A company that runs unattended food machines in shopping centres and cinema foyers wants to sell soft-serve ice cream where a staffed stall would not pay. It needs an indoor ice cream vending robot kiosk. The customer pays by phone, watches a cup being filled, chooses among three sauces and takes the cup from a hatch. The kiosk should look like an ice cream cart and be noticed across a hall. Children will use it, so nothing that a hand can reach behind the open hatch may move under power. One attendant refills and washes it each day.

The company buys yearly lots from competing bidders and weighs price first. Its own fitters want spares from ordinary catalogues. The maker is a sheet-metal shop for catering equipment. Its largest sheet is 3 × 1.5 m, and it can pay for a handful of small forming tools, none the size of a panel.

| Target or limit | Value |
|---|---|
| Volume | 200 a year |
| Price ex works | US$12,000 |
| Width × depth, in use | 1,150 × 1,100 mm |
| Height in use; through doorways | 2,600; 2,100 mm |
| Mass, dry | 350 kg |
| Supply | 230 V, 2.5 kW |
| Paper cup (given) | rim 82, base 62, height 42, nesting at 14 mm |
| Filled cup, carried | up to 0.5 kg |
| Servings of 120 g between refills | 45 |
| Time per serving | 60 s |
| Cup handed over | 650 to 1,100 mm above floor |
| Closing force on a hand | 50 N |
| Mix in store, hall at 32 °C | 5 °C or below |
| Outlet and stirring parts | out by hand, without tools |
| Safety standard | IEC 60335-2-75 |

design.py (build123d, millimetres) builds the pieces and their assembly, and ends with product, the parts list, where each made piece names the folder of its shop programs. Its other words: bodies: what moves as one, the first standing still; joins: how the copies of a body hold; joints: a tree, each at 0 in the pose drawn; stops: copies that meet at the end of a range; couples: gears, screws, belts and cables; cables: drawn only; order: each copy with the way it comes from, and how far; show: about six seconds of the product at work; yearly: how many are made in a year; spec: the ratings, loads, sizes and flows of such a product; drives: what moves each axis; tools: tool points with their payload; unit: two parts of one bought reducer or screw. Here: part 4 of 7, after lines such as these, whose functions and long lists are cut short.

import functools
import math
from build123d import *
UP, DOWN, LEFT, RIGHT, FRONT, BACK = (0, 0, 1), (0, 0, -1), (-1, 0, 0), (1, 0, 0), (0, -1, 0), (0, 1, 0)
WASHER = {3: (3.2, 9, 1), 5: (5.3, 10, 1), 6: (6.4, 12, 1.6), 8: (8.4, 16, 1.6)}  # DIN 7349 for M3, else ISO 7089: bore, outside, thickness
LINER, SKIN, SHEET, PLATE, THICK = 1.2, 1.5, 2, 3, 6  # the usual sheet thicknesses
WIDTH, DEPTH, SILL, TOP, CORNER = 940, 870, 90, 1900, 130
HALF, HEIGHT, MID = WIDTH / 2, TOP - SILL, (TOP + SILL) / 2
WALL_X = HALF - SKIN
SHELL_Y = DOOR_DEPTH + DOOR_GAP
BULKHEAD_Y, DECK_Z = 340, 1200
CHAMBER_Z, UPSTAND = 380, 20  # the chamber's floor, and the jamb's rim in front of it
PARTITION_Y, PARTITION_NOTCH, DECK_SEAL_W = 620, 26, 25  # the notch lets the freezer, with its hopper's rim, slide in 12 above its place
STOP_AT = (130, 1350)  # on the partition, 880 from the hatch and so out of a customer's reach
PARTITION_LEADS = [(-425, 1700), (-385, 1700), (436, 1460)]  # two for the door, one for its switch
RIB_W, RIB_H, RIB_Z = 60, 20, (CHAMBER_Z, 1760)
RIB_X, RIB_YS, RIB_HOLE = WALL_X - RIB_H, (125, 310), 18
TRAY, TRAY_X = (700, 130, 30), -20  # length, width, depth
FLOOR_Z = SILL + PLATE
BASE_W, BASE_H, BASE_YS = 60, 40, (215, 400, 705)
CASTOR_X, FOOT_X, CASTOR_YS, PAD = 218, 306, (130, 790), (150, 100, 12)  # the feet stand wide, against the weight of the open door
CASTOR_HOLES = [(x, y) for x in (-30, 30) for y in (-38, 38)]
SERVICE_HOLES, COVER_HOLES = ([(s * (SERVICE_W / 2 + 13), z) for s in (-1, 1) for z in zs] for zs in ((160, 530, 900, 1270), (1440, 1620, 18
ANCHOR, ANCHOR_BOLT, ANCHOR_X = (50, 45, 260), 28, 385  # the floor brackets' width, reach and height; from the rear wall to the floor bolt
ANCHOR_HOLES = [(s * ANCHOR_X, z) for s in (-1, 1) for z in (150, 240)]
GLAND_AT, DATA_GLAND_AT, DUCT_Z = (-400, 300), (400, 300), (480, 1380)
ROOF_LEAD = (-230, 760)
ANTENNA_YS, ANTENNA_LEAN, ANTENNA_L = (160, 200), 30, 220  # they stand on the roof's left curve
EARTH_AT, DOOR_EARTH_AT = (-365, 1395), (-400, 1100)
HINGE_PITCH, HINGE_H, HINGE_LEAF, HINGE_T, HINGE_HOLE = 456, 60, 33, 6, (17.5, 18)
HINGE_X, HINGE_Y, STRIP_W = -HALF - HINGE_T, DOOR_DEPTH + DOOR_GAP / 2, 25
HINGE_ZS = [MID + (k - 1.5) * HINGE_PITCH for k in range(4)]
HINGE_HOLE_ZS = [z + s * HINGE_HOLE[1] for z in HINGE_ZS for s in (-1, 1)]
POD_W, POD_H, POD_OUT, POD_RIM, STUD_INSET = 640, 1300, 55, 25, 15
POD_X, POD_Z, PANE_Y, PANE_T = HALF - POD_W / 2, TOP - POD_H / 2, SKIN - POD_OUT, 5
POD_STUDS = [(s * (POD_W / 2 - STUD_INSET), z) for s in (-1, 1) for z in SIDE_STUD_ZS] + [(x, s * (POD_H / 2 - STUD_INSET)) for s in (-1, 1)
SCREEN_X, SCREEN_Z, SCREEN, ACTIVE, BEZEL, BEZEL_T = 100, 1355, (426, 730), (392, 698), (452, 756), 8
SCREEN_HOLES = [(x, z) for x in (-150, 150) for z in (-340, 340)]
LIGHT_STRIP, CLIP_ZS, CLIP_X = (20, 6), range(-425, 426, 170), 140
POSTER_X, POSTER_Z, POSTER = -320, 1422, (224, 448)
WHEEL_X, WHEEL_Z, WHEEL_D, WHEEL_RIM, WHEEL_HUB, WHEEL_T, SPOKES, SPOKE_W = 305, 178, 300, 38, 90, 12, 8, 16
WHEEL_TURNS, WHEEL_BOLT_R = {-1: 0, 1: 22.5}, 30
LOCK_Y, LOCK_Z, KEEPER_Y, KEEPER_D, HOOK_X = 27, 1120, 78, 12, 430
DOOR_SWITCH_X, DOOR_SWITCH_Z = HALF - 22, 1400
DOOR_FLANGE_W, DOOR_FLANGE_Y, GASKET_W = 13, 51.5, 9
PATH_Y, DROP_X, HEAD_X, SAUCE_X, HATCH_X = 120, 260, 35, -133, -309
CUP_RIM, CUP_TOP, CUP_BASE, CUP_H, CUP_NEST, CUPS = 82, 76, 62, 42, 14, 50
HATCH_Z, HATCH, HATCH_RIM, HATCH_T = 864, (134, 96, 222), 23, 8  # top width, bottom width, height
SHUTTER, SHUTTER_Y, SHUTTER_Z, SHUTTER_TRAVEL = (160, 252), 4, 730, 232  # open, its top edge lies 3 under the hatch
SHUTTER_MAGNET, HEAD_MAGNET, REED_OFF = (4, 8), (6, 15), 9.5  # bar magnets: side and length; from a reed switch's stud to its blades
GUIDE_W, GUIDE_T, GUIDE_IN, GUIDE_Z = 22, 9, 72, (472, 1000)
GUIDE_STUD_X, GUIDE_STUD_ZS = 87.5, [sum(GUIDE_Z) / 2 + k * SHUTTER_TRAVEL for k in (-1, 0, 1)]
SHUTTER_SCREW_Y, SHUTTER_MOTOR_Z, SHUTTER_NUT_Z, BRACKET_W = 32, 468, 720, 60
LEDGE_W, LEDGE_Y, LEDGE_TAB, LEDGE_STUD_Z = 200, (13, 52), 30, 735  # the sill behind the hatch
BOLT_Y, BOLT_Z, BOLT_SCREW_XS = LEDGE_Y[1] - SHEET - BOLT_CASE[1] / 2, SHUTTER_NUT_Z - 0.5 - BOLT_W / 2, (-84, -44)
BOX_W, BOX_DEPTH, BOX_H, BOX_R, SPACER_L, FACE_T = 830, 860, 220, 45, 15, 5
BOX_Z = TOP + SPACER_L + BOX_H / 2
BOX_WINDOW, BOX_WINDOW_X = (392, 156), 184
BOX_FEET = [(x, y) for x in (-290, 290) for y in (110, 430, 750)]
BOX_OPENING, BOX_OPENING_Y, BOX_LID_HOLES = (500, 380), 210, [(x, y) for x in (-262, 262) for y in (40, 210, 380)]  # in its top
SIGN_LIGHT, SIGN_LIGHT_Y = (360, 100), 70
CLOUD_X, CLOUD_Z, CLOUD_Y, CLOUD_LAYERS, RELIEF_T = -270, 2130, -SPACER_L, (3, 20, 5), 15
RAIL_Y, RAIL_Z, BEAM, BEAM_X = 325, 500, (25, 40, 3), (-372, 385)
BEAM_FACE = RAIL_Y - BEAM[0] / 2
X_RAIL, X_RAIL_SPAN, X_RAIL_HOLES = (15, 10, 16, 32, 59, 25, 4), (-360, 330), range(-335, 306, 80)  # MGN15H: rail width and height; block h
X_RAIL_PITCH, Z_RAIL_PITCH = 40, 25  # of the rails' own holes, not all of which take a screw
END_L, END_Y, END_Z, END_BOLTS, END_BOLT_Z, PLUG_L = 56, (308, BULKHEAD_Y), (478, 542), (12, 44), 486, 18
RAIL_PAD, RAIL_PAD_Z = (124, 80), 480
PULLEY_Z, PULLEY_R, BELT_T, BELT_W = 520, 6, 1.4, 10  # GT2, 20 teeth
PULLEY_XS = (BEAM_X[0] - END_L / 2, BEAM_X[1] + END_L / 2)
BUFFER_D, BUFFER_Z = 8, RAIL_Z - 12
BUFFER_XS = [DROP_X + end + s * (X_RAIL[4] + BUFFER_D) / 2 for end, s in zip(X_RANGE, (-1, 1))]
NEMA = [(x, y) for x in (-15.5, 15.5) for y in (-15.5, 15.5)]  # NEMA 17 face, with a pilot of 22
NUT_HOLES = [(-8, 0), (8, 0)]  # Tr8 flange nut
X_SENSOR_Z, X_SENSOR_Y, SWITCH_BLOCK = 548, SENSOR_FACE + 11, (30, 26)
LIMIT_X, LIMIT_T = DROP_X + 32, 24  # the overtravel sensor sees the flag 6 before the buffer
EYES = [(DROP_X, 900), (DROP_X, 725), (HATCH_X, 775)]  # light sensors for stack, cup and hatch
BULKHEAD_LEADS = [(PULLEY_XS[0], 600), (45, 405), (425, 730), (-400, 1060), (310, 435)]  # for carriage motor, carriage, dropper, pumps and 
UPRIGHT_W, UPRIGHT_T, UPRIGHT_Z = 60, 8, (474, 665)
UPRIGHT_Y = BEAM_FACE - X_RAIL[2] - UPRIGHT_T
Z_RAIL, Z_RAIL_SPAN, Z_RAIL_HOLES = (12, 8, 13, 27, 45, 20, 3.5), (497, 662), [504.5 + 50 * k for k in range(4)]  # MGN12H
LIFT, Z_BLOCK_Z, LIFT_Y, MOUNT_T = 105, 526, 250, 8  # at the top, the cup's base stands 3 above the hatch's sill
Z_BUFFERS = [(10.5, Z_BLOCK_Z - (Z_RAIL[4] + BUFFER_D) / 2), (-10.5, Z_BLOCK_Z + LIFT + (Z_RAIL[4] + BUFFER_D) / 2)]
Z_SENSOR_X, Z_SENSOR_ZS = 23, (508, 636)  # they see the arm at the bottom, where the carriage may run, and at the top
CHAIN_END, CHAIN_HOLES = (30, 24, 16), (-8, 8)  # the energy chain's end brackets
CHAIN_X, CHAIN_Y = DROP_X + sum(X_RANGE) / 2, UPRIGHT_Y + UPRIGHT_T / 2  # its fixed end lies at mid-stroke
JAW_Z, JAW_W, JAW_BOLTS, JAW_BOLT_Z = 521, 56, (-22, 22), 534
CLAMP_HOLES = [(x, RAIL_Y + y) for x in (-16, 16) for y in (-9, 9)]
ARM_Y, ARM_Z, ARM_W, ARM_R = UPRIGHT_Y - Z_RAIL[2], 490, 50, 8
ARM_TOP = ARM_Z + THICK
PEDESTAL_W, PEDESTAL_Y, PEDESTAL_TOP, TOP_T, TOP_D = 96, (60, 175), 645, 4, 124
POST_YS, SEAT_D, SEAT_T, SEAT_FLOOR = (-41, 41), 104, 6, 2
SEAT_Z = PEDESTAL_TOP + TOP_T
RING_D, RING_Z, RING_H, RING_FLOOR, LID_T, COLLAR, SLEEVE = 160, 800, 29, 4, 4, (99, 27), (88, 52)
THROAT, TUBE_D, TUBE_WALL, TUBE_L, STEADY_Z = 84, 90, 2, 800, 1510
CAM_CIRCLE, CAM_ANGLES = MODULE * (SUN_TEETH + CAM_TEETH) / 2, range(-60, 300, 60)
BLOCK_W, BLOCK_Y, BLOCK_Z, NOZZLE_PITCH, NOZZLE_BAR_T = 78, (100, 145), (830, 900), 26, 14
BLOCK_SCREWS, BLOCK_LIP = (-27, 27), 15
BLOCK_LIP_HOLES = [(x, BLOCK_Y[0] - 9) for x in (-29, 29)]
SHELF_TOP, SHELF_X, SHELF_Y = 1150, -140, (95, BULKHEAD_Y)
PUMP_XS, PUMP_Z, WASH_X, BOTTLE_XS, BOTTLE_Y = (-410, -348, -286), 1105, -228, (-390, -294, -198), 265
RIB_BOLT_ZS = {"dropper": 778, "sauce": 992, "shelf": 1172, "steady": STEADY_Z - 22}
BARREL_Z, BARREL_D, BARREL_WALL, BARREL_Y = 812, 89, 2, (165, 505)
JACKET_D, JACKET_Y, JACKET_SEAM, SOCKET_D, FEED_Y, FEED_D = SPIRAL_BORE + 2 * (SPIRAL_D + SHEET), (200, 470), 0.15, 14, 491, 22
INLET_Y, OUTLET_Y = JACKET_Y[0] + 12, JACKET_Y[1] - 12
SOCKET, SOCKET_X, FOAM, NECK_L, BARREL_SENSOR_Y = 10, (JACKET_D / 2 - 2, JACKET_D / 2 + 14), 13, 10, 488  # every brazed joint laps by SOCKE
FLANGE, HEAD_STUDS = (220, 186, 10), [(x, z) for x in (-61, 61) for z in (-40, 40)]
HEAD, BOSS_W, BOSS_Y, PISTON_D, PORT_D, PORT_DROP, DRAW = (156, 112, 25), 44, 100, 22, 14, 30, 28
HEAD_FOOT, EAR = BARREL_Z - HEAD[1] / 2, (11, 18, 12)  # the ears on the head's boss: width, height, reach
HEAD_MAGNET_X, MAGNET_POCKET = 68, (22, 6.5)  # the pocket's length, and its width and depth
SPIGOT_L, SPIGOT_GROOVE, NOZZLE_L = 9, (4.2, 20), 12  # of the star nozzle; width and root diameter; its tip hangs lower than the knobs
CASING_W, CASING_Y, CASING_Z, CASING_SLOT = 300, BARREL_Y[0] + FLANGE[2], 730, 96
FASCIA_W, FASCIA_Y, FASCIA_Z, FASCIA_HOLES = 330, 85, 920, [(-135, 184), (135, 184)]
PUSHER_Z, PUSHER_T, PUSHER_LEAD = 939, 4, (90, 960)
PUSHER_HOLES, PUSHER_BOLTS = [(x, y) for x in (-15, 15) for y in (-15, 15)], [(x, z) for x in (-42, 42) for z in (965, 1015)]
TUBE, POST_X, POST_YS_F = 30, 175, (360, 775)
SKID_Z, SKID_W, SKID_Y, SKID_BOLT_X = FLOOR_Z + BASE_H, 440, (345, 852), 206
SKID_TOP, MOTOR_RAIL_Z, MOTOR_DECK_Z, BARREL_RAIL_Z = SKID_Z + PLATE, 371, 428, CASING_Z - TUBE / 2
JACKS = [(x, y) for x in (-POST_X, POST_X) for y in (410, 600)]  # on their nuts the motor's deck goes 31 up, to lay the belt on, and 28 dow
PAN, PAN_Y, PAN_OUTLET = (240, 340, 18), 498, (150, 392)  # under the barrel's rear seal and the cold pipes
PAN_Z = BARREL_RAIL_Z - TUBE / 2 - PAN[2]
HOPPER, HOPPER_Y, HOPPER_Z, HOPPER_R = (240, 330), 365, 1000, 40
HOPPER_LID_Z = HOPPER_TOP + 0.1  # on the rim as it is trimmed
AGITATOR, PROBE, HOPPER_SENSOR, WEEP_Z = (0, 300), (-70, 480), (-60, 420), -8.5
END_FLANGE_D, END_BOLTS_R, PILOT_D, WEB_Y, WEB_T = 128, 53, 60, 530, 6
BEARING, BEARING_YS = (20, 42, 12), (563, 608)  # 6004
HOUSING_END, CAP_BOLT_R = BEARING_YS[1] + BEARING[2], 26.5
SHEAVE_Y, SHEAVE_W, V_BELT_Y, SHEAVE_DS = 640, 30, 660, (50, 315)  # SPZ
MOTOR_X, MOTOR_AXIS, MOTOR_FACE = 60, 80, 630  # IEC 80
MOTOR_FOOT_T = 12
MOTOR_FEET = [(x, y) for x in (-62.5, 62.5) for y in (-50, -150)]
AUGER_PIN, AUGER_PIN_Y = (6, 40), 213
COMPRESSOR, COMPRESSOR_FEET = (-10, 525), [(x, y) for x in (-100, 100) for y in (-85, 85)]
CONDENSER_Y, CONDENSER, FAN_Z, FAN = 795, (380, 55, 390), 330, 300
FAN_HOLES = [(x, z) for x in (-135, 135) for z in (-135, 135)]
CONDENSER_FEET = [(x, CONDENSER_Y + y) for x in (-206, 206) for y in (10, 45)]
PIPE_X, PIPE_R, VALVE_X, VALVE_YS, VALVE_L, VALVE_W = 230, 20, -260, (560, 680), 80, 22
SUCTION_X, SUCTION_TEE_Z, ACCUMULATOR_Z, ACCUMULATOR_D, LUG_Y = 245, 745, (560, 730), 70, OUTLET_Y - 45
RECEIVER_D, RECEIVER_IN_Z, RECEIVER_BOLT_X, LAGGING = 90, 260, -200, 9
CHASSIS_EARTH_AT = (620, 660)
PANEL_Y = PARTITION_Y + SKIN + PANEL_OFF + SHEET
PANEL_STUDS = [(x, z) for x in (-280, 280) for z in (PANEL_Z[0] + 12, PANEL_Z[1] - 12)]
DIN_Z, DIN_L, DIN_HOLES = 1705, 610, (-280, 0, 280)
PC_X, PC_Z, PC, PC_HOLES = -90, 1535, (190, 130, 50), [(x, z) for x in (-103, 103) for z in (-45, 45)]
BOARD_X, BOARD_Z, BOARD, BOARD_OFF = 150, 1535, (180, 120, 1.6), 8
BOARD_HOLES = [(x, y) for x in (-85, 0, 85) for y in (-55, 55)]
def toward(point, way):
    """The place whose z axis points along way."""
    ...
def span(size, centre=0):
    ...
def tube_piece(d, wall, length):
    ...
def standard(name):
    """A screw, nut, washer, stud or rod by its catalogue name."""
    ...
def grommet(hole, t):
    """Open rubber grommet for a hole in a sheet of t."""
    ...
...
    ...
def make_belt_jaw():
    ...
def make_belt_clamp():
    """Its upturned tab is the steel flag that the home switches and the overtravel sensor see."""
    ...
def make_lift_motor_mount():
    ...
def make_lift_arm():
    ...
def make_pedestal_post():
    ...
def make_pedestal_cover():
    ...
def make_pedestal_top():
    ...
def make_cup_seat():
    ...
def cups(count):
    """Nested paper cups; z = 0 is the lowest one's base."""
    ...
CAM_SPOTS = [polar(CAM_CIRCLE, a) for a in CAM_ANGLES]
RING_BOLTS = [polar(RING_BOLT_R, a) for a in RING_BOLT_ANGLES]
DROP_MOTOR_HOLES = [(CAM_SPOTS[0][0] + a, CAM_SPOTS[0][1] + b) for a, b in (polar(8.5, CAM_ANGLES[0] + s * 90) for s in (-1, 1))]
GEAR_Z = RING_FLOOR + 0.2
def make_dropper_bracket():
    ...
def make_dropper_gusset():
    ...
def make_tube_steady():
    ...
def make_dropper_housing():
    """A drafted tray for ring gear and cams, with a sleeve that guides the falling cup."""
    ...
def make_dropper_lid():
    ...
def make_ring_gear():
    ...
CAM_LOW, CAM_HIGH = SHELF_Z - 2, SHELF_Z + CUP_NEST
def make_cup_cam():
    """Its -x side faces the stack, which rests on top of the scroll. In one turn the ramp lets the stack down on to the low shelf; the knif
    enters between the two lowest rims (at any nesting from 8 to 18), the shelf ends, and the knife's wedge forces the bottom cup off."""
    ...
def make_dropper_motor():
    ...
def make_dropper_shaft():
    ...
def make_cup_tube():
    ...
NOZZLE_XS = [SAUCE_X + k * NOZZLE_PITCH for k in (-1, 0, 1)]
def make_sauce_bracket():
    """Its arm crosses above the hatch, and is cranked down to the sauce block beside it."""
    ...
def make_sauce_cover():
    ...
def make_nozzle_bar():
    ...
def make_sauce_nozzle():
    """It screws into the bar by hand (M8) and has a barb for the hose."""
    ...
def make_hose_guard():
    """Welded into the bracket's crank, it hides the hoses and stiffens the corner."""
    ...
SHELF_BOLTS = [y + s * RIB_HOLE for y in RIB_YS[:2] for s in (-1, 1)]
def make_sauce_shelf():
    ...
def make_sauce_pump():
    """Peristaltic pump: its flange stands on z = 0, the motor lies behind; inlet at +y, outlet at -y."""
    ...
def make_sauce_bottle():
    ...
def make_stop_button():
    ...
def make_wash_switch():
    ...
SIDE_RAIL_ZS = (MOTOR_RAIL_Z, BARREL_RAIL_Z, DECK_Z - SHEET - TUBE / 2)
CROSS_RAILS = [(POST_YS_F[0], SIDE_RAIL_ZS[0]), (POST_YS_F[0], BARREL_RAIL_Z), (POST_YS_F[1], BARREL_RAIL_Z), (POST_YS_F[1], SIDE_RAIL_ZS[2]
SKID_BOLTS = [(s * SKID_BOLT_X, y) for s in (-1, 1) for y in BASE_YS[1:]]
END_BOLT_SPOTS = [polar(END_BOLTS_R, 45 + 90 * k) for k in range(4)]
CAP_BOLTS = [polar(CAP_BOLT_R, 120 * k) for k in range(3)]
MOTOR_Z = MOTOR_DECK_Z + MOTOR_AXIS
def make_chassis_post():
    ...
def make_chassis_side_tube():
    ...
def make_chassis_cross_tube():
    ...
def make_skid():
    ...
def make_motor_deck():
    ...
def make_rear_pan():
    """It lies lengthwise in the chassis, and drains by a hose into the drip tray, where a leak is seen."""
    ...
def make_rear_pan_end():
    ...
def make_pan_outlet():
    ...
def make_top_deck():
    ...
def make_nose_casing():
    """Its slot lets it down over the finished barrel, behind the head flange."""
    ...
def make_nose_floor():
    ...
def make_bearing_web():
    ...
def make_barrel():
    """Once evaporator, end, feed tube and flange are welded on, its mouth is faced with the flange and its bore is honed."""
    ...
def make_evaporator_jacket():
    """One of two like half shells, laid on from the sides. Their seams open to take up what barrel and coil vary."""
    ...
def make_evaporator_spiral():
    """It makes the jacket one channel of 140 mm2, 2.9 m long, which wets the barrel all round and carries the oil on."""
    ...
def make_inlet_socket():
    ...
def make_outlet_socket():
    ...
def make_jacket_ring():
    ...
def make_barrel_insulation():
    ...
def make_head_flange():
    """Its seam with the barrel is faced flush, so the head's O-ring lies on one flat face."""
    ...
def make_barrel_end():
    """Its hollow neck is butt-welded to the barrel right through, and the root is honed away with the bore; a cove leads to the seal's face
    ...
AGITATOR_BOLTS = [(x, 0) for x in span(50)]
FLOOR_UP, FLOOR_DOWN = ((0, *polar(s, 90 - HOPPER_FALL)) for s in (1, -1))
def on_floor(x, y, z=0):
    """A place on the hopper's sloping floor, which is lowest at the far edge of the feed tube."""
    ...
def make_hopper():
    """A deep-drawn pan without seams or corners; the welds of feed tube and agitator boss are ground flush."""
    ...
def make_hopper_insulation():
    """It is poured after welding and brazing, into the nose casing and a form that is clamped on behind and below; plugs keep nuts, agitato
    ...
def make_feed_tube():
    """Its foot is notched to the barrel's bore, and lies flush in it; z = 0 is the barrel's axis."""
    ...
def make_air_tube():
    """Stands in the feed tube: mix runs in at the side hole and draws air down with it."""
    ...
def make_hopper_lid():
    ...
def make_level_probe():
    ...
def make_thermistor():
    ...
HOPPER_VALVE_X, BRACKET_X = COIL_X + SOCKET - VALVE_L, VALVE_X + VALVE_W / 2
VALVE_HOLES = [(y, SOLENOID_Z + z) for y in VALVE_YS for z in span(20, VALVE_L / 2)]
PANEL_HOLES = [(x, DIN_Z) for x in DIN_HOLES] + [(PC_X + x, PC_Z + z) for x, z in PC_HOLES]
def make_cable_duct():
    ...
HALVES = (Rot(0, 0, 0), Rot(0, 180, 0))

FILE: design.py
FREEZER, CUP_AXIS, HATCH_AT = Pos(HEAD_X, 0, 0), Pos(DROP_X, 0, 0), Pos(HATCH_X, 0, 0)
BARREL_AT, HEAD_AT = toward((HEAD_X, 0, BARREL_Z), BACK), toward((HEAD_X, BARREL_Y[0], BARREL_Z), FRONT)
AGITATOR_AT, PROBE_AT, THERMISTOR_AT = (FREEZER * on_floor(*spot, -SKIN) for spot in (AGITATOR, PROBE, HOPPER_SENSOR))
HEAD_SWITCH = [(HEAD_X + HEAD_MAGNET_X + REED_OFF, BARREL_Z)]
DROPPER_AT, POD_AT = Pos(DROP_X, PATH_Y, RING_Z), Pos(POD_X, 0, POD_Z)
BOX_AT, CLOUD_AT, PAN_AT = Pos(0, 0, BOX_Z), Pos(CLOUD_X, CLOUD_Y, CLOUD_Z), Pos(HEAD_X, PAN_Y, PAN_Z) * Rot(0, 0, 90)
CLOUD_LIGHT_AT, TRAY_AT = CLOUD_AT * Rot(0, -14, 0) * toward((20, -CLOUD_LAYERS[0], 60), FRONT), Pos(TRAY_X, PATH_Y + 10, CHAMBER_Z)
ANTENNAS_AT = [Pos(CORNER - HALF, y, TOP - CORNER) * Rot(0, -ANTENNA_LEAN, 0) * Pos(0, 0, CORNER) for y in ANTENNA_YS]
X_MOTOR_AT, Z_MOTOR_AT = toward((PULLEY_XS[0], END_Y[0], PULLEY_Z), BACK), toward((DROP_X, LIFT_Y, UPRIGHT_Z[1] + MOUNT_T), DOWN)
SHUTTER_MOTOR_AT, LOCK_AT = Pos(HATCH_X, SHUTTER_SCREW_Y, SHUTTER_MOTOR_Z), toward((HALF, LOCK_Y, LOCK_Z), RIGHT)
BEATER_MOTOR_AT, FAN_AT = toward((HEAD_X + MOTOR_X, MOTOR_FACE, MOTOR_Z), BACK), toward((HEAD_X, CONDENSER_Y, FAN_Z), FRONT)
CAMS_AT = [DROPPER_AT * Pos(x, y, 0) * Rot(0, 0, a) for (x, y), a in zip(CAM_SPOTS, CAM_ANGLES)]
RIBS_AT = [Pos(s * WALL_X, y, 0) * Rot(0, 0, 90 - s * 90) for s in (-1, 1) for y in RIB_YS]
HINGES_AT = [Pos(HINGE_X, HINGE_Y, z) for z in HINGE_ZS]
CLIPS_AT = [*[Pos(SKIN - POD_W / 2, 0, z) * Rot(0, 90, 0) for z in CLIP_ZS], *[Pos(x, 0, SKIN - POD_H / 2) for x in (-CLIP_X, 0)], Pos(-CLIP_X, 0, POD_H / 2 - SKIN) * Rot(0, 180, 0)]  # on a pod wall
LINES_AT = [Pos(HEAD_X + VALVE_X, y, 0) for y in VALVE_YS]
PLUG_XS = (BEAM_X[0] + PLUG_L / 2, BEAM_X[1] - PLUG_L / 2)
REED_STUDS = [(HATCH_X + GUIDE_STUD_X, z) for z in (MAGNET_Z - SHUTTER_TRAVEL, MAGNET_Z)]
REAR_Y, STRIP_Y, CLOUD_FACE_Y = DEPTH - SKIN, PANE_Y + PANE_T, -sum(CLOUD_LAYERS)
BOX_FLOOR, BOX_TOP, BOARD_Y = BOX_Z - BOX_H / 2, BOX_Z + BOX_H / 2, PANEL_Y - SHEET + BOARD_OFF
RECEIVER_BOLT, LUG = (HEAD_X + RECEIVER_BOLT_X, VALVE_YS[0]), (HEAD_X + POST_X + TUBE / 2, LUG_Y, BARREL_RAIL_Z)


def upright_at(x, y, z, way=FRONT):
    """A place on an upright face, with the piece's x pointing up."""
    return Location(Plane((x, y, z), x_dir=UP, z_dir=way))


def point(place, x, y, z):
    return tuple((place * Pos(x, y, z)).position)


def xz(spots, y, x0=0, z0=0):
    return [(x0 + x, y, z0 + z) for x, z in spots]


def xy(spots, z, x0=0, y0=0):
    return [(x0 + x, y0 + y, z) for x, y in spots]


# Each set of fasteners: catalogue name, the way its head looks, and its seats.
FASTENERS = {
    "Bulkhead nut": ("CLINCH M5", BACK, xz([SHELF_SCREW], BULKHEAD_Y + SKIN)),
    "Sensor nut": ("CLINCH M3", BACK, xz(SENSOR_HOLES + SWITCH_HOLES + LIMIT_HOLES, BULKHEAD_Y + SKIN)),
    "Jamb nut": ("CLINCH M3", BACK, [(DOOR_SWITCH_X, SHELL_Y + SKIN, z) for z in span(16, DOOR_SWITCH_Z)]),
    "Chamber floor nut": ("CLINCH M3", DOWN, [(CHAIN_X + x, CHAIN_Y, CHAMBER_Z - SKIN) for x in CHAIN_HOLES]),
    "Base rail nut": ("CLINCH M6", DOWN, xy(SKID_BOLTS, SKID_Z - PLATE, HEAD_X)),
    "Right rib nut": ("CLINCH M5", RIGHT, [(RIB_X + SHEET, y, RIB_BOLT_ZS[name]) for name in ("dropper", "steady") for y in span(2 * RIB_HOLE, RIB_YS[0])]),
    "Left rib nut": ("CLINCH M5", LEFT, [(-RIB_X - SHEET, y, RIB_BOLT_ZS[name]) for name, ys in (("sauce", span(2 * RIB_HOLE, RIB_YS[0])), ("shelf", SHELF_BOLTS)) for y in ys]),
    "Rear wall nut": ("CLINCH M4", FRONT, xz(SERVICE_HOLES + COVER_HOLES, REAR_Y)),
    "Floor bracket nut": ("CLINCH M5", FRONT, xz(ANCHOR_HOLES, REAR_Y)),

    "Service panel screw": ("ISO7380 M4x6", BACK, xz(SERVICE_HOLES + COVER_HOLES, DEPTH + LINER)),
    "Floor bracket screw": ("ISO7380 M5x10", BACK, xz(ANCHOR_HOLES, DEPTH + THICK)),
    "Castor bolt": ("ISO4762 M8x16", DOWN, [(x + a, y + b, SILL - 3) for x, y in CASTORS for a, b in CASTOR_HOLES]),
    "Foot lock nut": ("ISO4032 M12", DOWN, xy(FEET, SILL)),
    "Panel stud": ("STUD M6x12", BACK, xz(PANEL_STUDS, PARTITION_Y)),
    "Panel nut": ("ISO4032 M6", BACK, xz(PANEL_STUDS, PARTITION_Y + SKIN + SHEET)),
    "Earth stud": ("STUD M6x12", FRONT, xz([EARTH_AT], DEPTH)),
    "Earth nut": ("ISO10511 M6", FRONT, xz([EARTH_AT], REAR_Y)),
    "Freezer earth stud": ("STUD M6x12", LEFT, [(HEAD_X + BRACKET_X + PLATE, *CHASSIS_EARTH_AT)]),
    "Freezer earth nut": ("ISO10511 M6", LEFT, [(HEAD_X + BRACKET_X, *CHASSIS_EARTH_AT)]),
    "Cabinet hinge screw": ("ISO10642 M5x14", LEFT, [(HINGE_X, HINGE_Y + HINGE_HOLE[0], z) for z in HINGE_HOLE_ZS]),
    "Door hinge screw": ("ISO10642 M5x14", LEFT, [(HINGE_X, HINGE_Y - HINGE_HOLE[0], z) for z in HINGE_HOLE_ZS]),
    "Hook screw, thread lock": ("ISO4762 M6x10", LEFT, [(HOOK_X, LOCK_Y, LOCK_Z)]),
    "Door switch screw": ("ISO4762 M3x10", FRONT, [(DOOR_SWITCH_X, SHELL_Y - 7, z) for z in span(16, DOOR_SWITCH_Z)]),
    "Pod stud": ("weld stud M5x60", BACK, xz(POD_STUDS, PANE_Y, POD_X, POD_Z)),
    "Pod nut": ("ISO4032 M5", BACK, xz(POD_STUDS, SKIN, POD_X, POD_Z)),
    "Screen bar nut": ("CLINCH M5", BACK, xz(BAR_SCREWS, SKIN + SHEET)),
    "Screen bar screw, thread lock": ("ISO7380 M5x8", FRONT, xz(BAR_SCREWS, 0)),
    "Screen screw, thread lock": ("ISO4762 M6x10", BACK, xz(SCREEN_HOLES, SKIN + SHEET, SCREEN_X, SCREEN_Z)),
    "Wheel screw": ("ISO7380 M3x8", BACK, xz(WHEEL_BOLTS, SKIN)),
    "Door stud": ("STUD M4x18", BACK, xz(GUIDE_STUDS, 0)),
    "Short door stud": ("STUD M4x10", BACK, xz([*MOUNT_STUDS, *LEDGE_STUDS, DOOR_EARTH_AT], 0)),
    "Shutter bracket nut": ("CLINCH M3", BACK, xz(SHUTTER_BOLTS, SHUTTER_Y + 4 + SHEET, HATCH_X)),
    "Door stud nut": ("ISO10511 M4", BACK, [(x, SKIN + GUIDE_T + SHEET * ((x, z) in REED_STUDS), z) for x, z in GUIDE_STUDS] + xz(MOUNT_STUDS, SKIN + SHEET) + xz([DOOR_EARTH_AT], SKIN)),
    "Shutter screw, nylon patch": ("ISO7380 M3x8", FRONT, xz(SHUTTER_BOLTS, SHUTTER_Y, HATCH_X)),
    "Shutter nut screw, thread lock": ("ISO4762 M3x6", UP, xy(NUT_HOLES, SHUTTER_NUT_Z + SHEET, HATCH_X, SHUTTER_SCREW_Y)),
    "Shutter motor screw, thread lock": ("ISO4762 M3x6", UP, xy(NEMA, SHUTTER_MOTOR_Z + SHEET, HATCH_X, SHUTTER_SCREW_Y)),
    "Sill nut": ("ISO10511 M4", BACK, xz(LEDGE_STUDS, SKIN + SHEET)),
    "Shutter lock screw, thread lock": ("ISO7380 M4x6", BACK, [(HATCH_X + x, LEDGE_Y[1], BOLT_Z) for x in BOLT_SCREW_XS]),
    "Roof stud": ("STUD M5x30", UP, xy(BOX_FEET, TOP - SKIN)),
    "Box foot washer": ("ISO7089 M5", UP, xy(BOX_FEET, BOX_FLOOR + SKIN)),
    "Box foot nut": ("ISO10511 M5", UP, xy(BOX_FEET, BOX_FLOOR + SKIN + WASHER[5][2])),
    "Box lid nut": ("CLINCH M4", DOWN, xy(BOX_LID_HOLES, BOX_TOP - SKIN)),
    "Box lid screw": ("ISO7380 M4x6", UP, xy(BOX_LID_HOLES, BOX_TOP + SKIN)),
    "Cloud stud": ("STUD M5x30", BACK, xz(CLOUD_BOLTS, CLOUD_Y - CLOUD_LAYERS[0] - SKIN)),
    "Cloud nut": ("ISO10511 M5", BACK, xz(CLOUD_BOLTS, SHEET)),
    "End block washer": ("ISO7089 M5", FRONT, xz(END_SCREWS, END_Y[0])),
    "End block bolt": ("ISO4762 M5x40", FRONT, xz(END_SCREWS, END_Y[0] - WASHER[5][2])),
    "Plug screw": ("ISO7380 M4x12", DOWN, [(x, RAIL_Y, RAIL_Z - BEAM[1] / 2) for x in PLUG_XS]),
    "Carriage rail screw": ("ISO4762 M3x10", FRONT, [(x, BEAM_FACE - X_RAIL[1] + 4.5, RAIL_Z) for x in X_RAIL_HOLES]),
    "Carriage motor screw": ("ISO4762 M3x30", BACK, xz(NEMA, END_Y[1] - 6, PULLEY_XS[0], PULLEY_Z)),
    "Pulley set screw, thread lock": ("ISO4026 M3x6", RIGHT, [(PULLEY_XS[0] + 8, END_Y[0] + 7, PULLEY_Z)]),
    "Idler pin": ("ISO2338 5x30", BACK, [(PULLEY_XS[1], END_Y[1] - 30, PULLEY_Z)]),
    "Sensor screw": ("ISO4762 M3x10", FRONT, xz(SENSOR_HOLES, BULKHEAD_Y - 7)),
    "Carriage switch screw": ("ISO4762 M3x30", FRONT, xz(SWITCH_HOLES, X_SENSOR_Y - 7)),
    "Overtravel sensor screw": ("ISO4762 M3x30", FRONT, xz(LIMIT_HOLES, BULKHEAD_Y - LIMIT_T)),
    "Upright screw, thread lock": ("ISO4762 M3x8", FRONT, xz(X_BLOCK_HOLES, UPRIGHT_Y + 3.5, DROP_X)),
    "Jaw screw": ("ISO4762 M4x16", FRONT, [(DROP_X + x, UPRIGHT_Y, JAW_BOLT_Z) for x in JAW_BOLTS]),
    "Belt clamp screw, thread lock": ("ISO7380 M3x8", UP, xy(CLAMP_HOLES, BELT_Z + BELT_T + SHEET, DROP_X)),
    "Lift rail screw": ("ISO4762 M3x8", FRONT, [(DROP_X, UPRIGHT_Y - Z_RAIL[1] + 4.5, z) for z in Z_RAIL_HOLES]),
    "Lift switch screw": ("ISO4762 M3x12", FRONT, xz(Z_SENSOR_HOLES, UPRIGHT_Y - 7, DROP_X)),
    "Fixed chain screw": ("ISO7380 M3x6", UP, [(CHAIN_X + x, CHAIN_Y, CHAMBER_Z + SHEET) for x in CHAIN_HOLES]),
    "Moving chain screw, thread lock": ("ISO7380 M3x8", DOWN, [(DROP_X + x, CHAIN_Y, UPRIGHT_Z[0] - SHEET) for x in CHAIN_HOLES]),
    "Mount screw": ("ISO4762 M4x16", UP, xy(MOUNT_BOLTS, UPRIGHT_Z[1] + MOUNT_T, DROP_X)),
    "Lift motor screw": ("ISO4762 M3x12", DOWN, xy(NEMA, UPRIGHT_Z[1], DROP_X, LIFT_Y)),
    "Arm washer": ("DIN7349 M3", FRONT, xz(Z_BLOCK_HOLES, ARM_Y - THICK, DROP_X)),
    "Arm screw, thread lock": ("ISO4762 M3x10", FRONT, xz(Z_BLOCK_HOLES, ARM_Y - THICK - WASHER[3][2], DROP_X)),
    "Lift nut screw, thread lock": ("ISO4762 M3x10", DOWN, xy(NUT_HOLES, ARM_Z, DROP_X, LIFT_Y)),
    "Post screw": ("ISO4762 M4x12", DOWN, [(DROP_X, PATH_Y + y, ARM_Z) for y in POST_YS]),
    "Seat screw": ("ISO10642 M4x20", UP, [(DROP_X, PATH_Y + y, SEAT_Z + SEAT_T) for y in POST_YS]),
    "Dropper motor screw": ("ISO10642 M3x8", UP, xy(DROP_MOTOR_HOLES, RING_Z + RING_FLOOR, DROP_X, PATH_Y)),
    "Dropper screw": ("ISO4762 M3x40", UP, xy(RING_BOLTS, RING_Z + RING_H + LID_T, DROP_X, PATH_Y)),
    "Dropper nut": ("ISO10511 M3", DOWN, xy(RING_BOLTS, RING_Z - PLATE, DROP_X, PATH_Y)),
    "Dropper bracket screw": ("ISO7380 M5x8", LEFT, [(RIB_X - PLATE, RIB_YS[0] + s * RIB_HOLE, RIB_BOLT_ZS["dropper"]) for s in (-1, 1)]),
    "Steady screw": ("ISO7380 M5x8", LEFT, [(RIB_X - PLATE, RIB_YS[0] + s * RIB_HOLE, RIB_BOLT_ZS["steady"]) for s in (-1, 1)]),
    "Sauce bracket screw": ("ISO7380 M5x8", RIGHT, [(SHEET - RIB_X, RIB_YS[0] + s * RIB_HOLE, RIB_BOLT_ZS["sauce"]) for s in (-1, 1)]),
    "Sauce cover screw": ("ISO7045 M3x10", UP, xy(BLOCK_LIP_HOLES, BLOCK_Z[1] + SHEET, SAUCE_X)),
    "Sauce cover nut": ("ISO10511 M3", DOWN, xy(BLOCK_LIP_HOLES, BLOCK_Z[1] - SKIN, SAUCE_X)),
    "Nozzle bar screw": ("ISO7045 M4x10", FRONT, [(SAUCE_X + x, BLOCK_Y[0], BLOCK_Z[0] + NOZZLE_BAR_T / 2) for x in BLOCK_SCREWS]),
    "Shelf side screw": ("ISO7380 M5x8", RIGHT, [(SHEET - RIB_X, y, RIB_BOLT_ZS["shelf"]) for y in SHELF_BOLTS]),
    "Shelf back screw": ("ISO7380 M5x8", FRONT, xz([SHELF_SCREW], BULKHEAD_Y - SHEET)),
    "Pump screw": ("ISO4762 M3x8", FRONT, [(x + a, SHELF_Y[0] - 3, PUMP_Z) for x in PUMP_XS for a in span(48)]),
    "Pump nut": ("CLINCH M3", BACK, [(x + a, SHELF_Y[0] + SHEET, PUMP_Z) for x in PUMP_XS for a in span(48)]),
    "Skid washer": ("ISO7089 M6", UP, xy(SKID_BOLTS, SKID_TOP, HEAD_X)),
    "Skid bolt, thread lock": ("ISO4762 M6x12", UP, xy(SKID_BOLTS, SKID_TOP + WASHER[6][2], HEAD_X)),
    "Compressor bolt": ("ISO4762 M6x25", UP, xy(COMPRESSOR_FEET, SKID_TOP + 13, HEAD_X + COMPRESSOR[0], COMPRESSOR[1])),
    "Condenser bolt": ("ISO4762 M6x16", UP, xy(CONDENSER_FEET, SKID_TOP + PLATE, HEAD_X)),
    "Skid nut": ("ISO10511 M6", DOWN, xy(COMPRESSOR_FEET, SKID_Z, HEAD_X + COMPRESSOR[0], COMPRESSOR[1]) + xy(CONDENSER_FEET, SKID_Z, HEAD_X)),
    "Receiver bolt": ("ISO4762 M6x16", UP, xy([RECEIVER_BOLT], SKID_TOP + PLATE)),
    "Receiver nut": ("ISO10511 M6", DOWN, xy([RECEIVER_BOLT], SKID_Z)),
    "Accumulator stud": ("weld stud M6x12", RIGHT, [LUG]),
    "Accumulator nut": ("ISO10511 M6", RIGHT, [(LUG[0] + PLATE, *LUG[1:])]),
    "Jack stud": ("weld stud M8x80", UP, xy(JACKS, MOTOR_RAIL_Z + TUBE / 2, HEAD_X)),
    "Jack nut": ("ISO4032 M8", DOWN, xy(JACKS, MOTOR_DECK_Z - THICK, HEAD_X)),
    "Jack lock nut": ("ISO10511 M8", UP, xy(JACKS, MOTOR_DECK_Z, HEAD_X)),
    "Fan screw, thread lock": ("ISO7380 M5x12", FRONT, xz(FAN_HOLES, CONDENSER_Y - 3, HEAD_X, FAN_Z)),
    "Valve screw, thread lock": ("ISO4762 M4x10", RIGHT, [(HEAD_X + BRACKET_X + PLATE, y, z) for y, z in VALVE_HOLES]),
    "Beater motor washer": ("ISO7089 M8", DOWN, xy(MOTOR_FEET, MOTOR_DECK_Z - THICK, HEAD_X + MOTOR_X, MOTOR_FACE)),
    "Beater motor bolt": ("ISO4762 M8x30", DOWN, xy(MOTOR_FEET, MOTOR_DECK_Z - THICK - WASHER[8][2], HEAD_X + MOTOR_X, MOTOR_FACE)),
    "Beater motor nut": ("ISO10511 M8", UP, xy(MOTOR_FEET, MOTOR_DECK_Z + MOTOR_FOOT_T, HEAD_X + MOTOR_X, MOTOR_FACE)),
    "Housing bolt": ("ISO4762 M8x30", BACK, xz(END_BOLT_SPOTS, WEB_Y + WEB_T + 12, HEAD_X, BARREL_Z)),
    "Bearing cap screw": ("ISO4762 M4x10", BACK, xz(CAP_BOLTS, HOUSING_END + PLATE, HEAD_X, BARREL_Z)),
    "Spindle screw, thread lock": ("ISO4762 M8x16", BACK, [(HEAD_X, SHEAVE_Y + SHEAVE_W + PLATE, BARREL_Z)]),
    "Sheave set screw, thread lock": ("ISO4026 M6x10", RIGHT, [(HEAD_X + MOTOR_X + 22, SHEAVE_Y + 6, MOTOR_Z)]),
    "Head stud, thread lock": ("ROD M8x55", FRONT, xz(HEAD_STUDS, CASING_Y - 55, HEAD_X, BARREL_Z)),
    "Head switch stud": ("STUD M4x10", BACK, xz(HEAD_SWITCH, CASING_Y)),
    "Head switch nut": ("ISO10511 M4", BACK, xz(HEAD_SWITCH, CASING_Y + 2 * SHEET)),
    "Auger pin": ("ISO2338 6x40", RIGHT, [(HEAD_X - AUGER_PIN[1] / 2, AUGER_PIN_Y, BARREL_Z)]),
    "Star nozzle screw": ("ISO4026 M4x16", RIGHT, [(HEAD_X + BOSS_W / 2 + 4, PATH_Y, HEAD_FOOT + SPIGOT_L / 2)]),
    "Push rod screw": ("ISO4762 M4x10", DOWN, xy(PUSHER_HOLES, PUSHER_Z - PUSHER_T, HEAD_X, PATH_Y)),
    "Casing nut": ("CLINCH M5", BACK, xz(PUSHER_BOLTS, CASING_Y + SHEET, HEAD_X)),
    "Pusher bracket screw": ("ISO7380 M5x10", FRONT, xz(PUSHER_BOLTS, CASING_Y - PUSHER_T, HEAD_X)),
    "Deck nut": ("CLINCH M4", DOWN, xy(FASCIA_HOLES, DECK_Z - SHEET, HEAD_X)),
    "Fascia screw": ("ISO7380 M4x6", UP, xy(FASCIA_HOLES, DECK_Z + SKIN, HEAD_X)),
    "Agitator motor screw, thread lock": ("ISO4762 M4x10", FLOOR_DOWN, [point(AGITATOR_AT, x, y, -18) for x, y in AGITATOR_BOLTS]),
    "Paddle screw, nylon patch": ("DIN653 M4x8", FLOOR_UP, [point(AGITATOR_AT, 0, 0, 7 + SHEET)]),
    "Probe nut": ("ISO4032 M8", FLOOR_DOWN, [point(PROBE_AT, 0, 0, 0)]),
    "Lid screw": ("ISO7380 M8x25", DOWN, [(HEAD_X, HOPPER_Y, HOPPER_LID_Z - 5)]),
    "Panel clinch nut": ("CLINCH M4", FRONT, xz(PANEL_HOLES, PANEL_Y - SHEET)),
    "DIN rail screw": ("ISO7380 M4x6", BACK, [(x, PANEL_Y + 1, DIN_Z) for x in DIN_HOLES]),
    "Computer screw": ("ISO7380 M4x6", BACK, xz(PC_HOLES, PANEL_Y + 2, PC_X, PC_Z)),
    "Board standoff": ("STANDOFF M3x8", BACK, xz(BOARD_HOLES, PANEL_Y - SHEET, BOARD_X, BOARD_Z)),
    "Board screw": ("ISO4762 M3x6", BACK, xz(BOARD_HOLES, BOARD_Y + BOARD[2], BOARD_X, BOARD_Z)),
}


def fitted(name):
    catalogue, way, seats = FASTENERS[name]
    return [toward(p, way) * standard(catalogue) for p in seats]


def at(places, piece):
    return [place * piece for place in places]


if __name__ == "__main__":
    bearing_in, bearing_out = tube_piece(27, 3.5, BEARING[2]), tube_piece(BEARING[1], 7.45, BEARING[2])
    assembly = Compound(children=[
        make_floor(),  # Floor-1
        make_left_wall(),  # Left wall-1
        make_right_wall(),  # Right wall-1
        make_roof(),  # Roof-1
        make_rear_wall(),  # Rear wall-1
        make_jamb(),  # Jamb-1
        make_bulkhead(),  # Bulkhead-1
        *at([Pos(x, BULKHEAD_Y + SKIN, 0) for x in (-WALL_X, WALL_X - RAIL_PAD[0])], make_rail_pad()),  # Rail pad
        make_chamber_floor(),  # Chamber floor-1
        make_partition(),  # Partition-1
        Pos(HEAD_X, PARTITION_Y, DECK_Z) * make_deck_seal(),  # Deck seal-1
        FREEZER * make_freezer_sealant(),  # Freezer sealant-1
        make_service_panel(),  # Service panel-1
        make_electrics_cover(),  # Electrics cover-1
        *at(RIBS_AT, make_wall_rib()),  # Wall rib
        *at([Pos(0, y, FLOOR_Z) for y in BASE_YS], make_base_rail()),  # Base rail
        *at([Pos(s * PAD_X, y, FLOOR_Z) * Rot(0, 0, 90 - s * 90) for s in (-1, 1) for y in CASTOR_YS], make_castor_pad()),  # Castor pad
        *at([Pos(x, y, 0) for x, y in CASTORS], make_castor_fork()),  # Castor fork
        *at([Pos(x, y, 0) for x, y in CASTORS], make_castor_wheel()),  # Castor wheel
        *at([Pos(x, y, 0) for x, y in FEET], make_levelling_foot()),  # Levelling foot
        *at([Pos(s * ANCHOR_X, 0, 0) for s in (-1, 1)], make_floor_bracket()),  # Floor bracket
        *at([Pos(-WALL_X, HINGE_Y + s * HINGE_HOLE[0], 0) for s in (1, -1)], make_hinge_strip()),  # Hinge strip
        toward((WALL_X, KEEPER_Y, LOCK_Z), LEFT) * make_keeper(),  # Keeper-1
        toward((WALL_X, KEEPER_Y, LOCK_Z), LEFT) * make_keeper_plate(),  # Keeper plate-1
        Pos(0, DOOR_FLANGE_Y + SKIN, MID) * make_door_gasket(),  # Door gasket-1
        TRAY_AT * make_drip_tray(),  # Drip tray-1
        *at([TRAY_AT * Pos(x, 0, 0) for x in span(TRAY[0] + SKIN)], make_drip_tray_end()),  # Drip tray end
        *at(ANTENNAS_AT, make_antenna()),  # Antenna
        *at([toward(p, BACK) for p in xz([GLAND_AT, DATA_GLAND_AT], DEPTH)], make_gland()),  # Cable gland
        *at([toward(p, FRONT) for p in xz([GLAND_AT, DATA_GLAND_AT], REAR_Y)], panel_nut(20)),  # Gland nut
        Pos(GLAND_AT[0], REAR_Y - 20, DUCT_Z[0]) * make_cable_duct(),  # Cable duct-1
        *at([*[toward(p, BACK) for p in xz(BULKHEAD_LEADS, BULKHEAD_Y) + xz(PARTITION_LEADS, PARTITION_Y)], toward((*ROOF_LEAD, TOP), DOWN), Pos(*ROOF_LEAD, BOX_FLOOR)], grommet(24, SKIN)),  # Grommet
        *at([toward(p, BACK) for p in xz([PUSHER_LEAD], CASING_Y, HEAD_X) + xz([CLOUD_WAY], 0)], grommet(12, SHEET)),  # Small grommet
        *at(HINGES_AT, hinge_leaf(1)),  # Cabinet hinge leaf
        *at(HINGES_AT, hinge_leaf(-1)),  # Door hinge leaf

        make_door_skin(),  # Door skin-1
        Pos(0, 0, MID) * make_left_door_rim(),  # Left door rim-1
        Pos(0, 0, MID) * make_right_door_rim(),  # Right door rim-1
        Pos(0, DOOR_FLANGE_Y, MID) * make_door_flange(),  # Door flange-1
        *at([Pos(0, SKIN, z) for z in SCREEN_BAR_ZS], make_screen_bar()),  # Screen bar
        Pos(WALL_X, SHELL_Y - 17, DOOR_SWITCH_Z) * make_switch_target(),  # Switch target-1
        LOCK_AT * make_lock_body(),  # Lock body-1
        LOCK_AT * make_lock_barrel(),  # Lock barrel-1
        toward((HOOK_X, LOCK_Y, LOCK_Z), RIGHT) * make_lock_hook(),  # Lock hook-1
        *at([toward((WALL_X, LOCK_Y, LOCK_Z), LEFT), toward((STOP_AT[0], PARTITION_Y + SKIN, STOP_AT[1]), BACK), toward((WASH_X, SHELF_Y[0] + SHEET, PUMP_Z), BACK)], panel_nut(22)),  # Ring nut
        *at([POD_AT * turn for turn in HALVES], make_pod_wall()),  # Pod wall
        POD_AT * Pos(0, PANE_Y, 0) * make_pod_rim(),  # Pod rim-1
        POD_AT * Pos(0, PANE_Y, 0) * make_window_pane(),  # Window pane-1
        *at([upright_at(POD_X + s * (POD_W / 2 - STUD_INSET), STRIP_Y, POD_Z, BACK) for s in (-1, 1)], make_long_clamp_strip()),  # Long clamp strip
        *at([toward((POD_X, STRIP_Y, POD_Z + s * (POD_H / 2 - STUD_INSET)), BACK) for s in (-1, 1)], make_short_clamp_strip()),  # Short clamp strip
        *at([toward(p, BACK) for p in xz(POD_STUDS, STRIP_Y + SHEET, POD_X, POD_Z)], make_pod_spacer()),  # Pod spacer
        POD_AT * Pos(0, STRIP_Y + 8, 0) * make_light_strip(),  # Light strip-1
        *at([POD_AT * Pos(0, STRIP_Y + 8, 0) * turn * clip for turn in HALVES for clip in CLIPS_AT], make_strip_clip()),  # Strip clip
        Pos(SCREEN_X, 0, SCREEN_Z) * make_touchscreen(),  # Touchscreen-1
        toward((SCREEN_X, PANE_Y, SCREEN_Z), FRONT) * make_screen_bezel(),  # Screen bezel-1
        Pos(HATCH_X, 0, HATCH_Z) * make_hatch_bezel(),  # Hatch bezel-1
        Pos(POSTER_X, 0, POSTER_Z) * make_instruction_panel(),  # Instruction panel-1
        *at([Pos(s * WHEEL_X, 0, WHEEL_Z) * Rot(0, turn, 0) for s, turn in WHEEL_TURNS.items()], make_cart_ornament()),  # Cart ornament
        HATCH_AT * make_shutter(),  # Shutter-1
        HATCH_AT * make_shutter_lip(),  # Shutter lip-1
        HATCH_AT * make_shutter_bracket(),  # Shutter bracket-1
        HATCH_AT * make_shutter_motor_mount(),  # Shutter motor mount-1
        *at([Pos(HATCH_X + s * GUIDE_IN, SKIN + GUIDE_T / 2, sum(GUIDE_Z) / 2) * Rot(0, 0, 90 - s * 90) for s in (-1, 1)], make_shutter_guide()),  # Shutter guide
        *at([Pos(HATCH_X, SKIN, z) for z in GUIDE_ENDS], make_shutter_stop()),  # Shutter stop
        *at([Pos(x, SKIN + GUIDE_T, z) for x, z in REED_STUDS], make_reed_switch()),  # Shutter home switch
        Pos(HATCH_X + GUIDE_IN - 3.5, SHUTTER_Y + 4 + SHUTTER_MAGNET[0] / 2, MAGNET_Z) * bar_magnet(*SHUTTER_MAGNET),  # Shutter magnet-1
        SHUTTER_MOTOR_AT * stepper_case(40),  # Shutter motor-1
        SHUTTER_MOTOR_AT * lead_screw(SHUTTER_TRAVEL + 40, 40),  # Shutter lead screw-1
        Pos(HATCH_X, SHUTTER_SCREW_Y, SHUTTER_NUT_Z) * make_lead_nut(),  # Shutter lead nut-1
        HATCH_AT * make_hatch_sill(),  # Hatch sill-1
        HATCH_AT * make_shutter_lock(),  # Shutter lock-1
        HATCH_AT * make_shutter_bolt(),  # Shutter bolt-1

        BOX_AT * make_left_box_wall(),  # Left box wall-1
        BOX_AT * make_right_box_wall(),  # Right box wall-1
        BOX_AT * make_box_back(),  # Box back-1

        BOX_AT * make_front_box_face(),  # Front box face-1
        BOX_AT * Pos(BOX_WINDOW_X, SHEET, 0) * make_front_box_window(),  # Front box window-1
        BOX_AT * Pos(BOX_WINDOW_X, 0, 0) * make_lamp_carrier(),  # Lamp carrier-1
        BOX_AT * make_box_plinth(),  # Box plinth-1
        Pos(0, 0, BOX_TOP) * make_box_lid(),  # Box lid-1
        *at([*[toward(p, FRONT) for p in xz(CLOUD_BOLTS, 0)], *[Pos(x, y, TOP) for x, y in BOX_FEET]], make_sign_spacer()),  # Sign spacer
        CLOUD_AT * Pos(0, -CLOUD_LAYERS[0], 0) * make_cloud_plate(),  # Cloud plate-1
        CLOUD_AT * make_cloud_back(),  # Cloud back-1
        CLOUD_AT * Pos(0, -CLOUD_LAYERS[0], 0) * make_cloud_wall(),  # Cloud wall-1
        CLOUD_AT * Pos(0, -CLOUD_LAYERS[0] - CLOUD_LAYERS[1], 0) * make_cloud_face(),  # Cloud face-1
        CLOUD_AT * Pos(0, CLOUD_FACE_Y, 0) * make_cloud_relief(),  # Cloud relief-1
        CLOUD_AT * Pos(0, CLOUD_FACE_Y, 0) * make_long_ribbon(),  # Long ribbon-1
        CLOUD_AT * Pos(0, CLOUD_FACE_Y, 0) * make_short_ribbon(),  # Short ribbon-1
        *at([toward((BOX_WINDOW_X, SIGN_LIGHT_Y, BOX_Z), FRONT), CLOUD_LIGHT_AT], led_module(*SIGN_LIGHT)),  # Sign light

        Pos(0, RAIL_Y, RAIL_Z) * make_beam(),  # Beam-1
        Pos(BEAM_X[0], 0, 0) * make_motor_end_block(),  # Motor end block-1
        Pos(BEAM_X[1], 0, 0) * make_idler_end_block(),  # Idler end block-1
        toward((0, BEAM_FACE, RAIL_Z), FRONT) * guide_rail(X_RAIL, X_RAIL_SPAN, X_RAIL_PITCH),  # Carriage rail-1
        toward((DROP_X, BEAM_FACE, RAIL_Z), FRONT) * guide_block(X_RAIL),  # Carriage block-1
        *at([toward(p, FRONT) for p in [(x, BEAM_FACE, BUFFER_Z) for x in BUFFER_XS] + xz(Z_BUFFERS, UPRIGHT_Y, DROP_X)], make_buffer()),  # Buffer
        X_MOTOR_AT * Rot(0, 0, -90) * stepper_case(48),  # Carriage motor-1
        X_MOTOR_AT * make_carriage_rotor(),  # Carriage rotor-1
        X_MOTOR_AT * make_drive_pulley(),  # Drive pulley-1
        toward((PULLEY_XS[1], RAIL_Y, PULLEY_Z), BACK) * make_idler_pulley(),  # Idler pulley-1
        Pos(sum(PULLEY_XS) / 2, RAIL_Y, PULLEY_Z) * make_toothed_belt(),  # Toothed belt-1
        *at([toward(p, FRONT) for p in xz(X_SENSORS, BULKHEAD_Y)], make_switch_block()),  # Switch block
        *at([*[toward(p, FRONT) for p in xz(X_SENSORS, X_SENSOR_Y)], *[upright_at(DROP_X + Z_SENSOR_X, UPRIGHT_Y, z) for z in Z_SENSOR_ZS]], make_proximity_switch()),  # Home switch
        upright_at(DOOR_SWITCH_X, SHELL_Y, DOOR_SWITCH_Z) * make_proximity_switch(),  # Door switch-1
        Pos(LIMIT_X, BULKHEAD_Y, X_SENSOR_Z) * make_overtravel_sensor(),  # Overtravel sensor-1
        *at([toward(p, FRONT) for p in xz(EYES, BULKHEAD_Y)], make_light_sensor()),  # Light sensor
        CUP_AXIS * make_upright(),  # Upright-1
        *at([Pos(CHAIN_X, CHAIN_Y, CHAMBER_Z), toward((DROP_X, CHAIN_Y, UPRIGHT_Z[0]), DOWN)], make_chain_end()),  # Chain end
        CUP_AXIS * make_belt_jaw(),  # Belt jaw-1
        Pos(DROP_X, RAIL_Y, BELT_Z + BELT_T) * make_belt_clamp(),  # Belt clamp-1
        upright_at(DROP_X, UPRIGHT_Y, 0) * guide_rail(Z_RAIL, Z_RAIL_SPAN, Z_RAIL_PITCH),  # Lift rail-1
        upright_at(DROP_X, UPRIGHT_Y, Z_BLOCK_Z) * guide_block(Z_RAIL),  # Lift block-1
        Pos(DROP_X, 0, UPRIGHT_Z[1]) * make_lift_motor_mount(),  # Lift motor mount-1
        Z_MOTOR_AT * stepper_case(34),  # Lift motor-1
        Z_MOTOR_AT * lead_screw(LIFT + 85, 34),  # Lift lead screw-1
        toward((DROP_X, LIFT_Y, ARM_TOP), DOWN) * make_lead_nut(),  # Lift lead nut-1
        CUP_AXIS * make_lift_arm(),  # Lift arm-1
        *at([Pos(DROP_X, PATH_Y + y, ARM_TOP) for y in POST_YS], make_pedestal_post()),  # Pedestal post
        Pos(DROP_X, PATH_Y, ARM_TOP) * led_module(70, 50),  # Pedestal light-1
        CUP_AXIS * make_pedestal_cover(),  # Pedestal cover-1
        Pos(DROP_X, PATH_Y, PEDESTAL_TOP) * make_pedestal_top(),  # Pedestal top-1
        Pos(DROP_X, PATH_Y, SEAT_Z) * make_cup_seat(),  # Cup seat-1
        Pos(DROP_X, PATH_Y, SEAT_Z + SEAT_FLOOR) * cups(1),  # Cup-1

        DROPPER_AT * make_dropper_bracket(),  # Dropper bracket-1
        DROPPER_AT * Pos(0, RIB_YS[0] - RIB_W / 2 - PATH_Y, 0) * make_dropper_gusset(),  # Dropper gusset-1
        DROPPER_AT * make_dropper_housing(),  # Dropper housing-1
        DROPPER_AT * Pos(0, 0, RING_H) * make_dropper_lid(),  # Dropper lid-1
        DROPPER_AT * Pos(0, 0, GEAR_Z) * make_ring_gear(),  # Ring gear-1
        *at(CAMS_AT, make_cup_cam()),  # Cup cam
        CAMS_AT[0] * make_dropper_motor(),  # Dropper motor-1
        CAMS_AT[0] * make_dropper_shaft(),  # Dropper shaft-1
        DROPPER_AT * Pos(0, 0, RING_H + LID_T) * make_cup_tube(),  # Cup tube-1
        Pos(DROP_X, PATH_Y, STEADY_Z) * make_tube_steady(),  # Tube steady-1
        DROPPER_AT * Pos(0, 0, CAM_HIGH - CUP_H + 2.5) * cups(CUPS),  # Cup stack-1

        make_sauce_bracket(),  # Sauce bracket-1
        Pos(SAUCE_X, 0, 0) * make_sauce_cover(),  # Sauce cover-1
        make_hose_guard(),  # Hose guard-1
        Pos(SAUCE_X, PATH_Y, BLOCK_Z[0]) * make_nozzle_bar(),  # Nozzle bar-1
        *at([Pos(x, PATH_Y, BLOCK_Z[0]) for x in NOZZLE_XS], make_sauce_nozzle()),  # Sauce nozzle
        make_sauce_shelf(),  # Sauce shelf-1
        *at([toward((x, SHELF_Y[0], PUMP_Z), FRONT) for x in PUMP_XS], make_sauce_pump()),  # Sauce pump
        *at([Pos(x, BOTTLE_Y, SHELF_TOP) for x in BOTTLE_XS], make_sauce_bottle()),  # Sauce bottle
        toward((STOP_AT[0], PARTITION_Y, STOP_AT[1]), FRONT) * make_stop_button(),  # Emergency stop button-1
        toward((WASH_X, SHELF_Y[0], PUMP_Z), FRONT) * make_wash_switch(),  # Wash switch-1

        FREEZER * make_skid(),  # Skid-1
        *at([Pos(HEAD_X + s * POST_X, y, (SKID_TOP + DECK_Z - SHEET) / 2) for s in (-1, 1) for y in POST_YS_F], make_chassis_post()),  # Chassis post
        *at([toward((HEAD_X + s * POST_X, sum(POST_YS_F) / 2, z), BACK) * Rot(0, 0, 180) for z in SIDE_RAIL_ZS for s in (-1, 1)], make_chassis_side_tube()),  # Chassis side tube
        *at([toward((HEAD_X, y, z), RIGHT) for y, z in CROSS_RAILS], make_chassis_cross_tube()),  # Chassis cross tube
        FREEZER * make_motor_deck(),  # Motor deck-1
        PAN_AT * make_rear_pan(),  # Rear pan-1
        *at([PAN_AT * Pos(x, 0, 0) for x in span(PAN[0] + SKIN)], make_rear_pan_end()),  # Rear pan end
        toward((HEAD_X + PAN_OUTLET[0], PAN_OUTLET[1], PAN_Z + SKIN), DOWN) * make_pan_outlet(),  # Pan outlet-1
        FREEZER * make_top_deck(),  # Top deck-1
        FREEZER * make_nose_casing(),  # Nose casing-1
        FREEZER * make_nose_floor(),  # Nose floor-1
        Pos(*xz(HEAD_SWITCH, CASING_Y + SHEET)) * make_reed_switch(),  # Head switch-1
        Pos(HEAD_X, WEB_Y, BARREL_Z) * make_bearing_web(),  # Bearing web-1
        BARREL_AT * make_barrel(),  # Barrel-1
        *at([BARREL_AT * Pos(0, 0, sum(JACKET_Y) / 2) * turn for turn in HALVES], make_evaporator_jacket()),  # Evaporator jacket
        BARREL_AT * Pos(0, 0, INLET_Y) * make_evaporator_spiral(),  # Evaporator spiral-1
        toward((HEAD_X - SOCKET_X[0], INLET_Y, BARREL_Z), LEFT) * make_inlet_socket(),  # Inlet socket-1
        toward((HEAD_X + SOCKET_X[0], OUTLET_Y, BARREL_Z), RIGHT) * make_outlet_socket(),  # Outlet socket-1
        *at([BARREL_AT * Pos(0, 0, y) for y in (JACKET_Y[0] - PLATE, JACKET_Y[1])], make_jacket_ring()),  # Jacket ring
        BARREL_AT * make_barrel_insulation(),  # Barrel insulation-1
        Pos(HEAD_X, BARREL_Y[0], BARREL_Z) * make_head_flange(),  # Head flange-1
        BARREL_AT * make_barrel_end(),  # Barrel end-1
        Pos(HEAD_X, FEED_Y, BARREL_Z) * make_feed_tube(),  # Feed tube-1
        FREEZER * make_hopper(),  # Hopper-1
        FREEZER * make_hopper_insulation(),  # Hopper insulation-1
        Pos(HEAD_X, HOPPER_Y, HOPPER_LID_Z) * make_hopper_lid(),  # Hopper lid-1
        Pos(HEAD_X, FEED_Y, HOPPER_Z) * make_air_tube(),  # Air tube-1
        PROBE_AT * Pos(0, 0, SKIN) * make_level_probe(),  # Level probe-1
        THERMISTOR_AT * Rot(180, 0, 0) * make_thermistor(),  # Thermistor-1
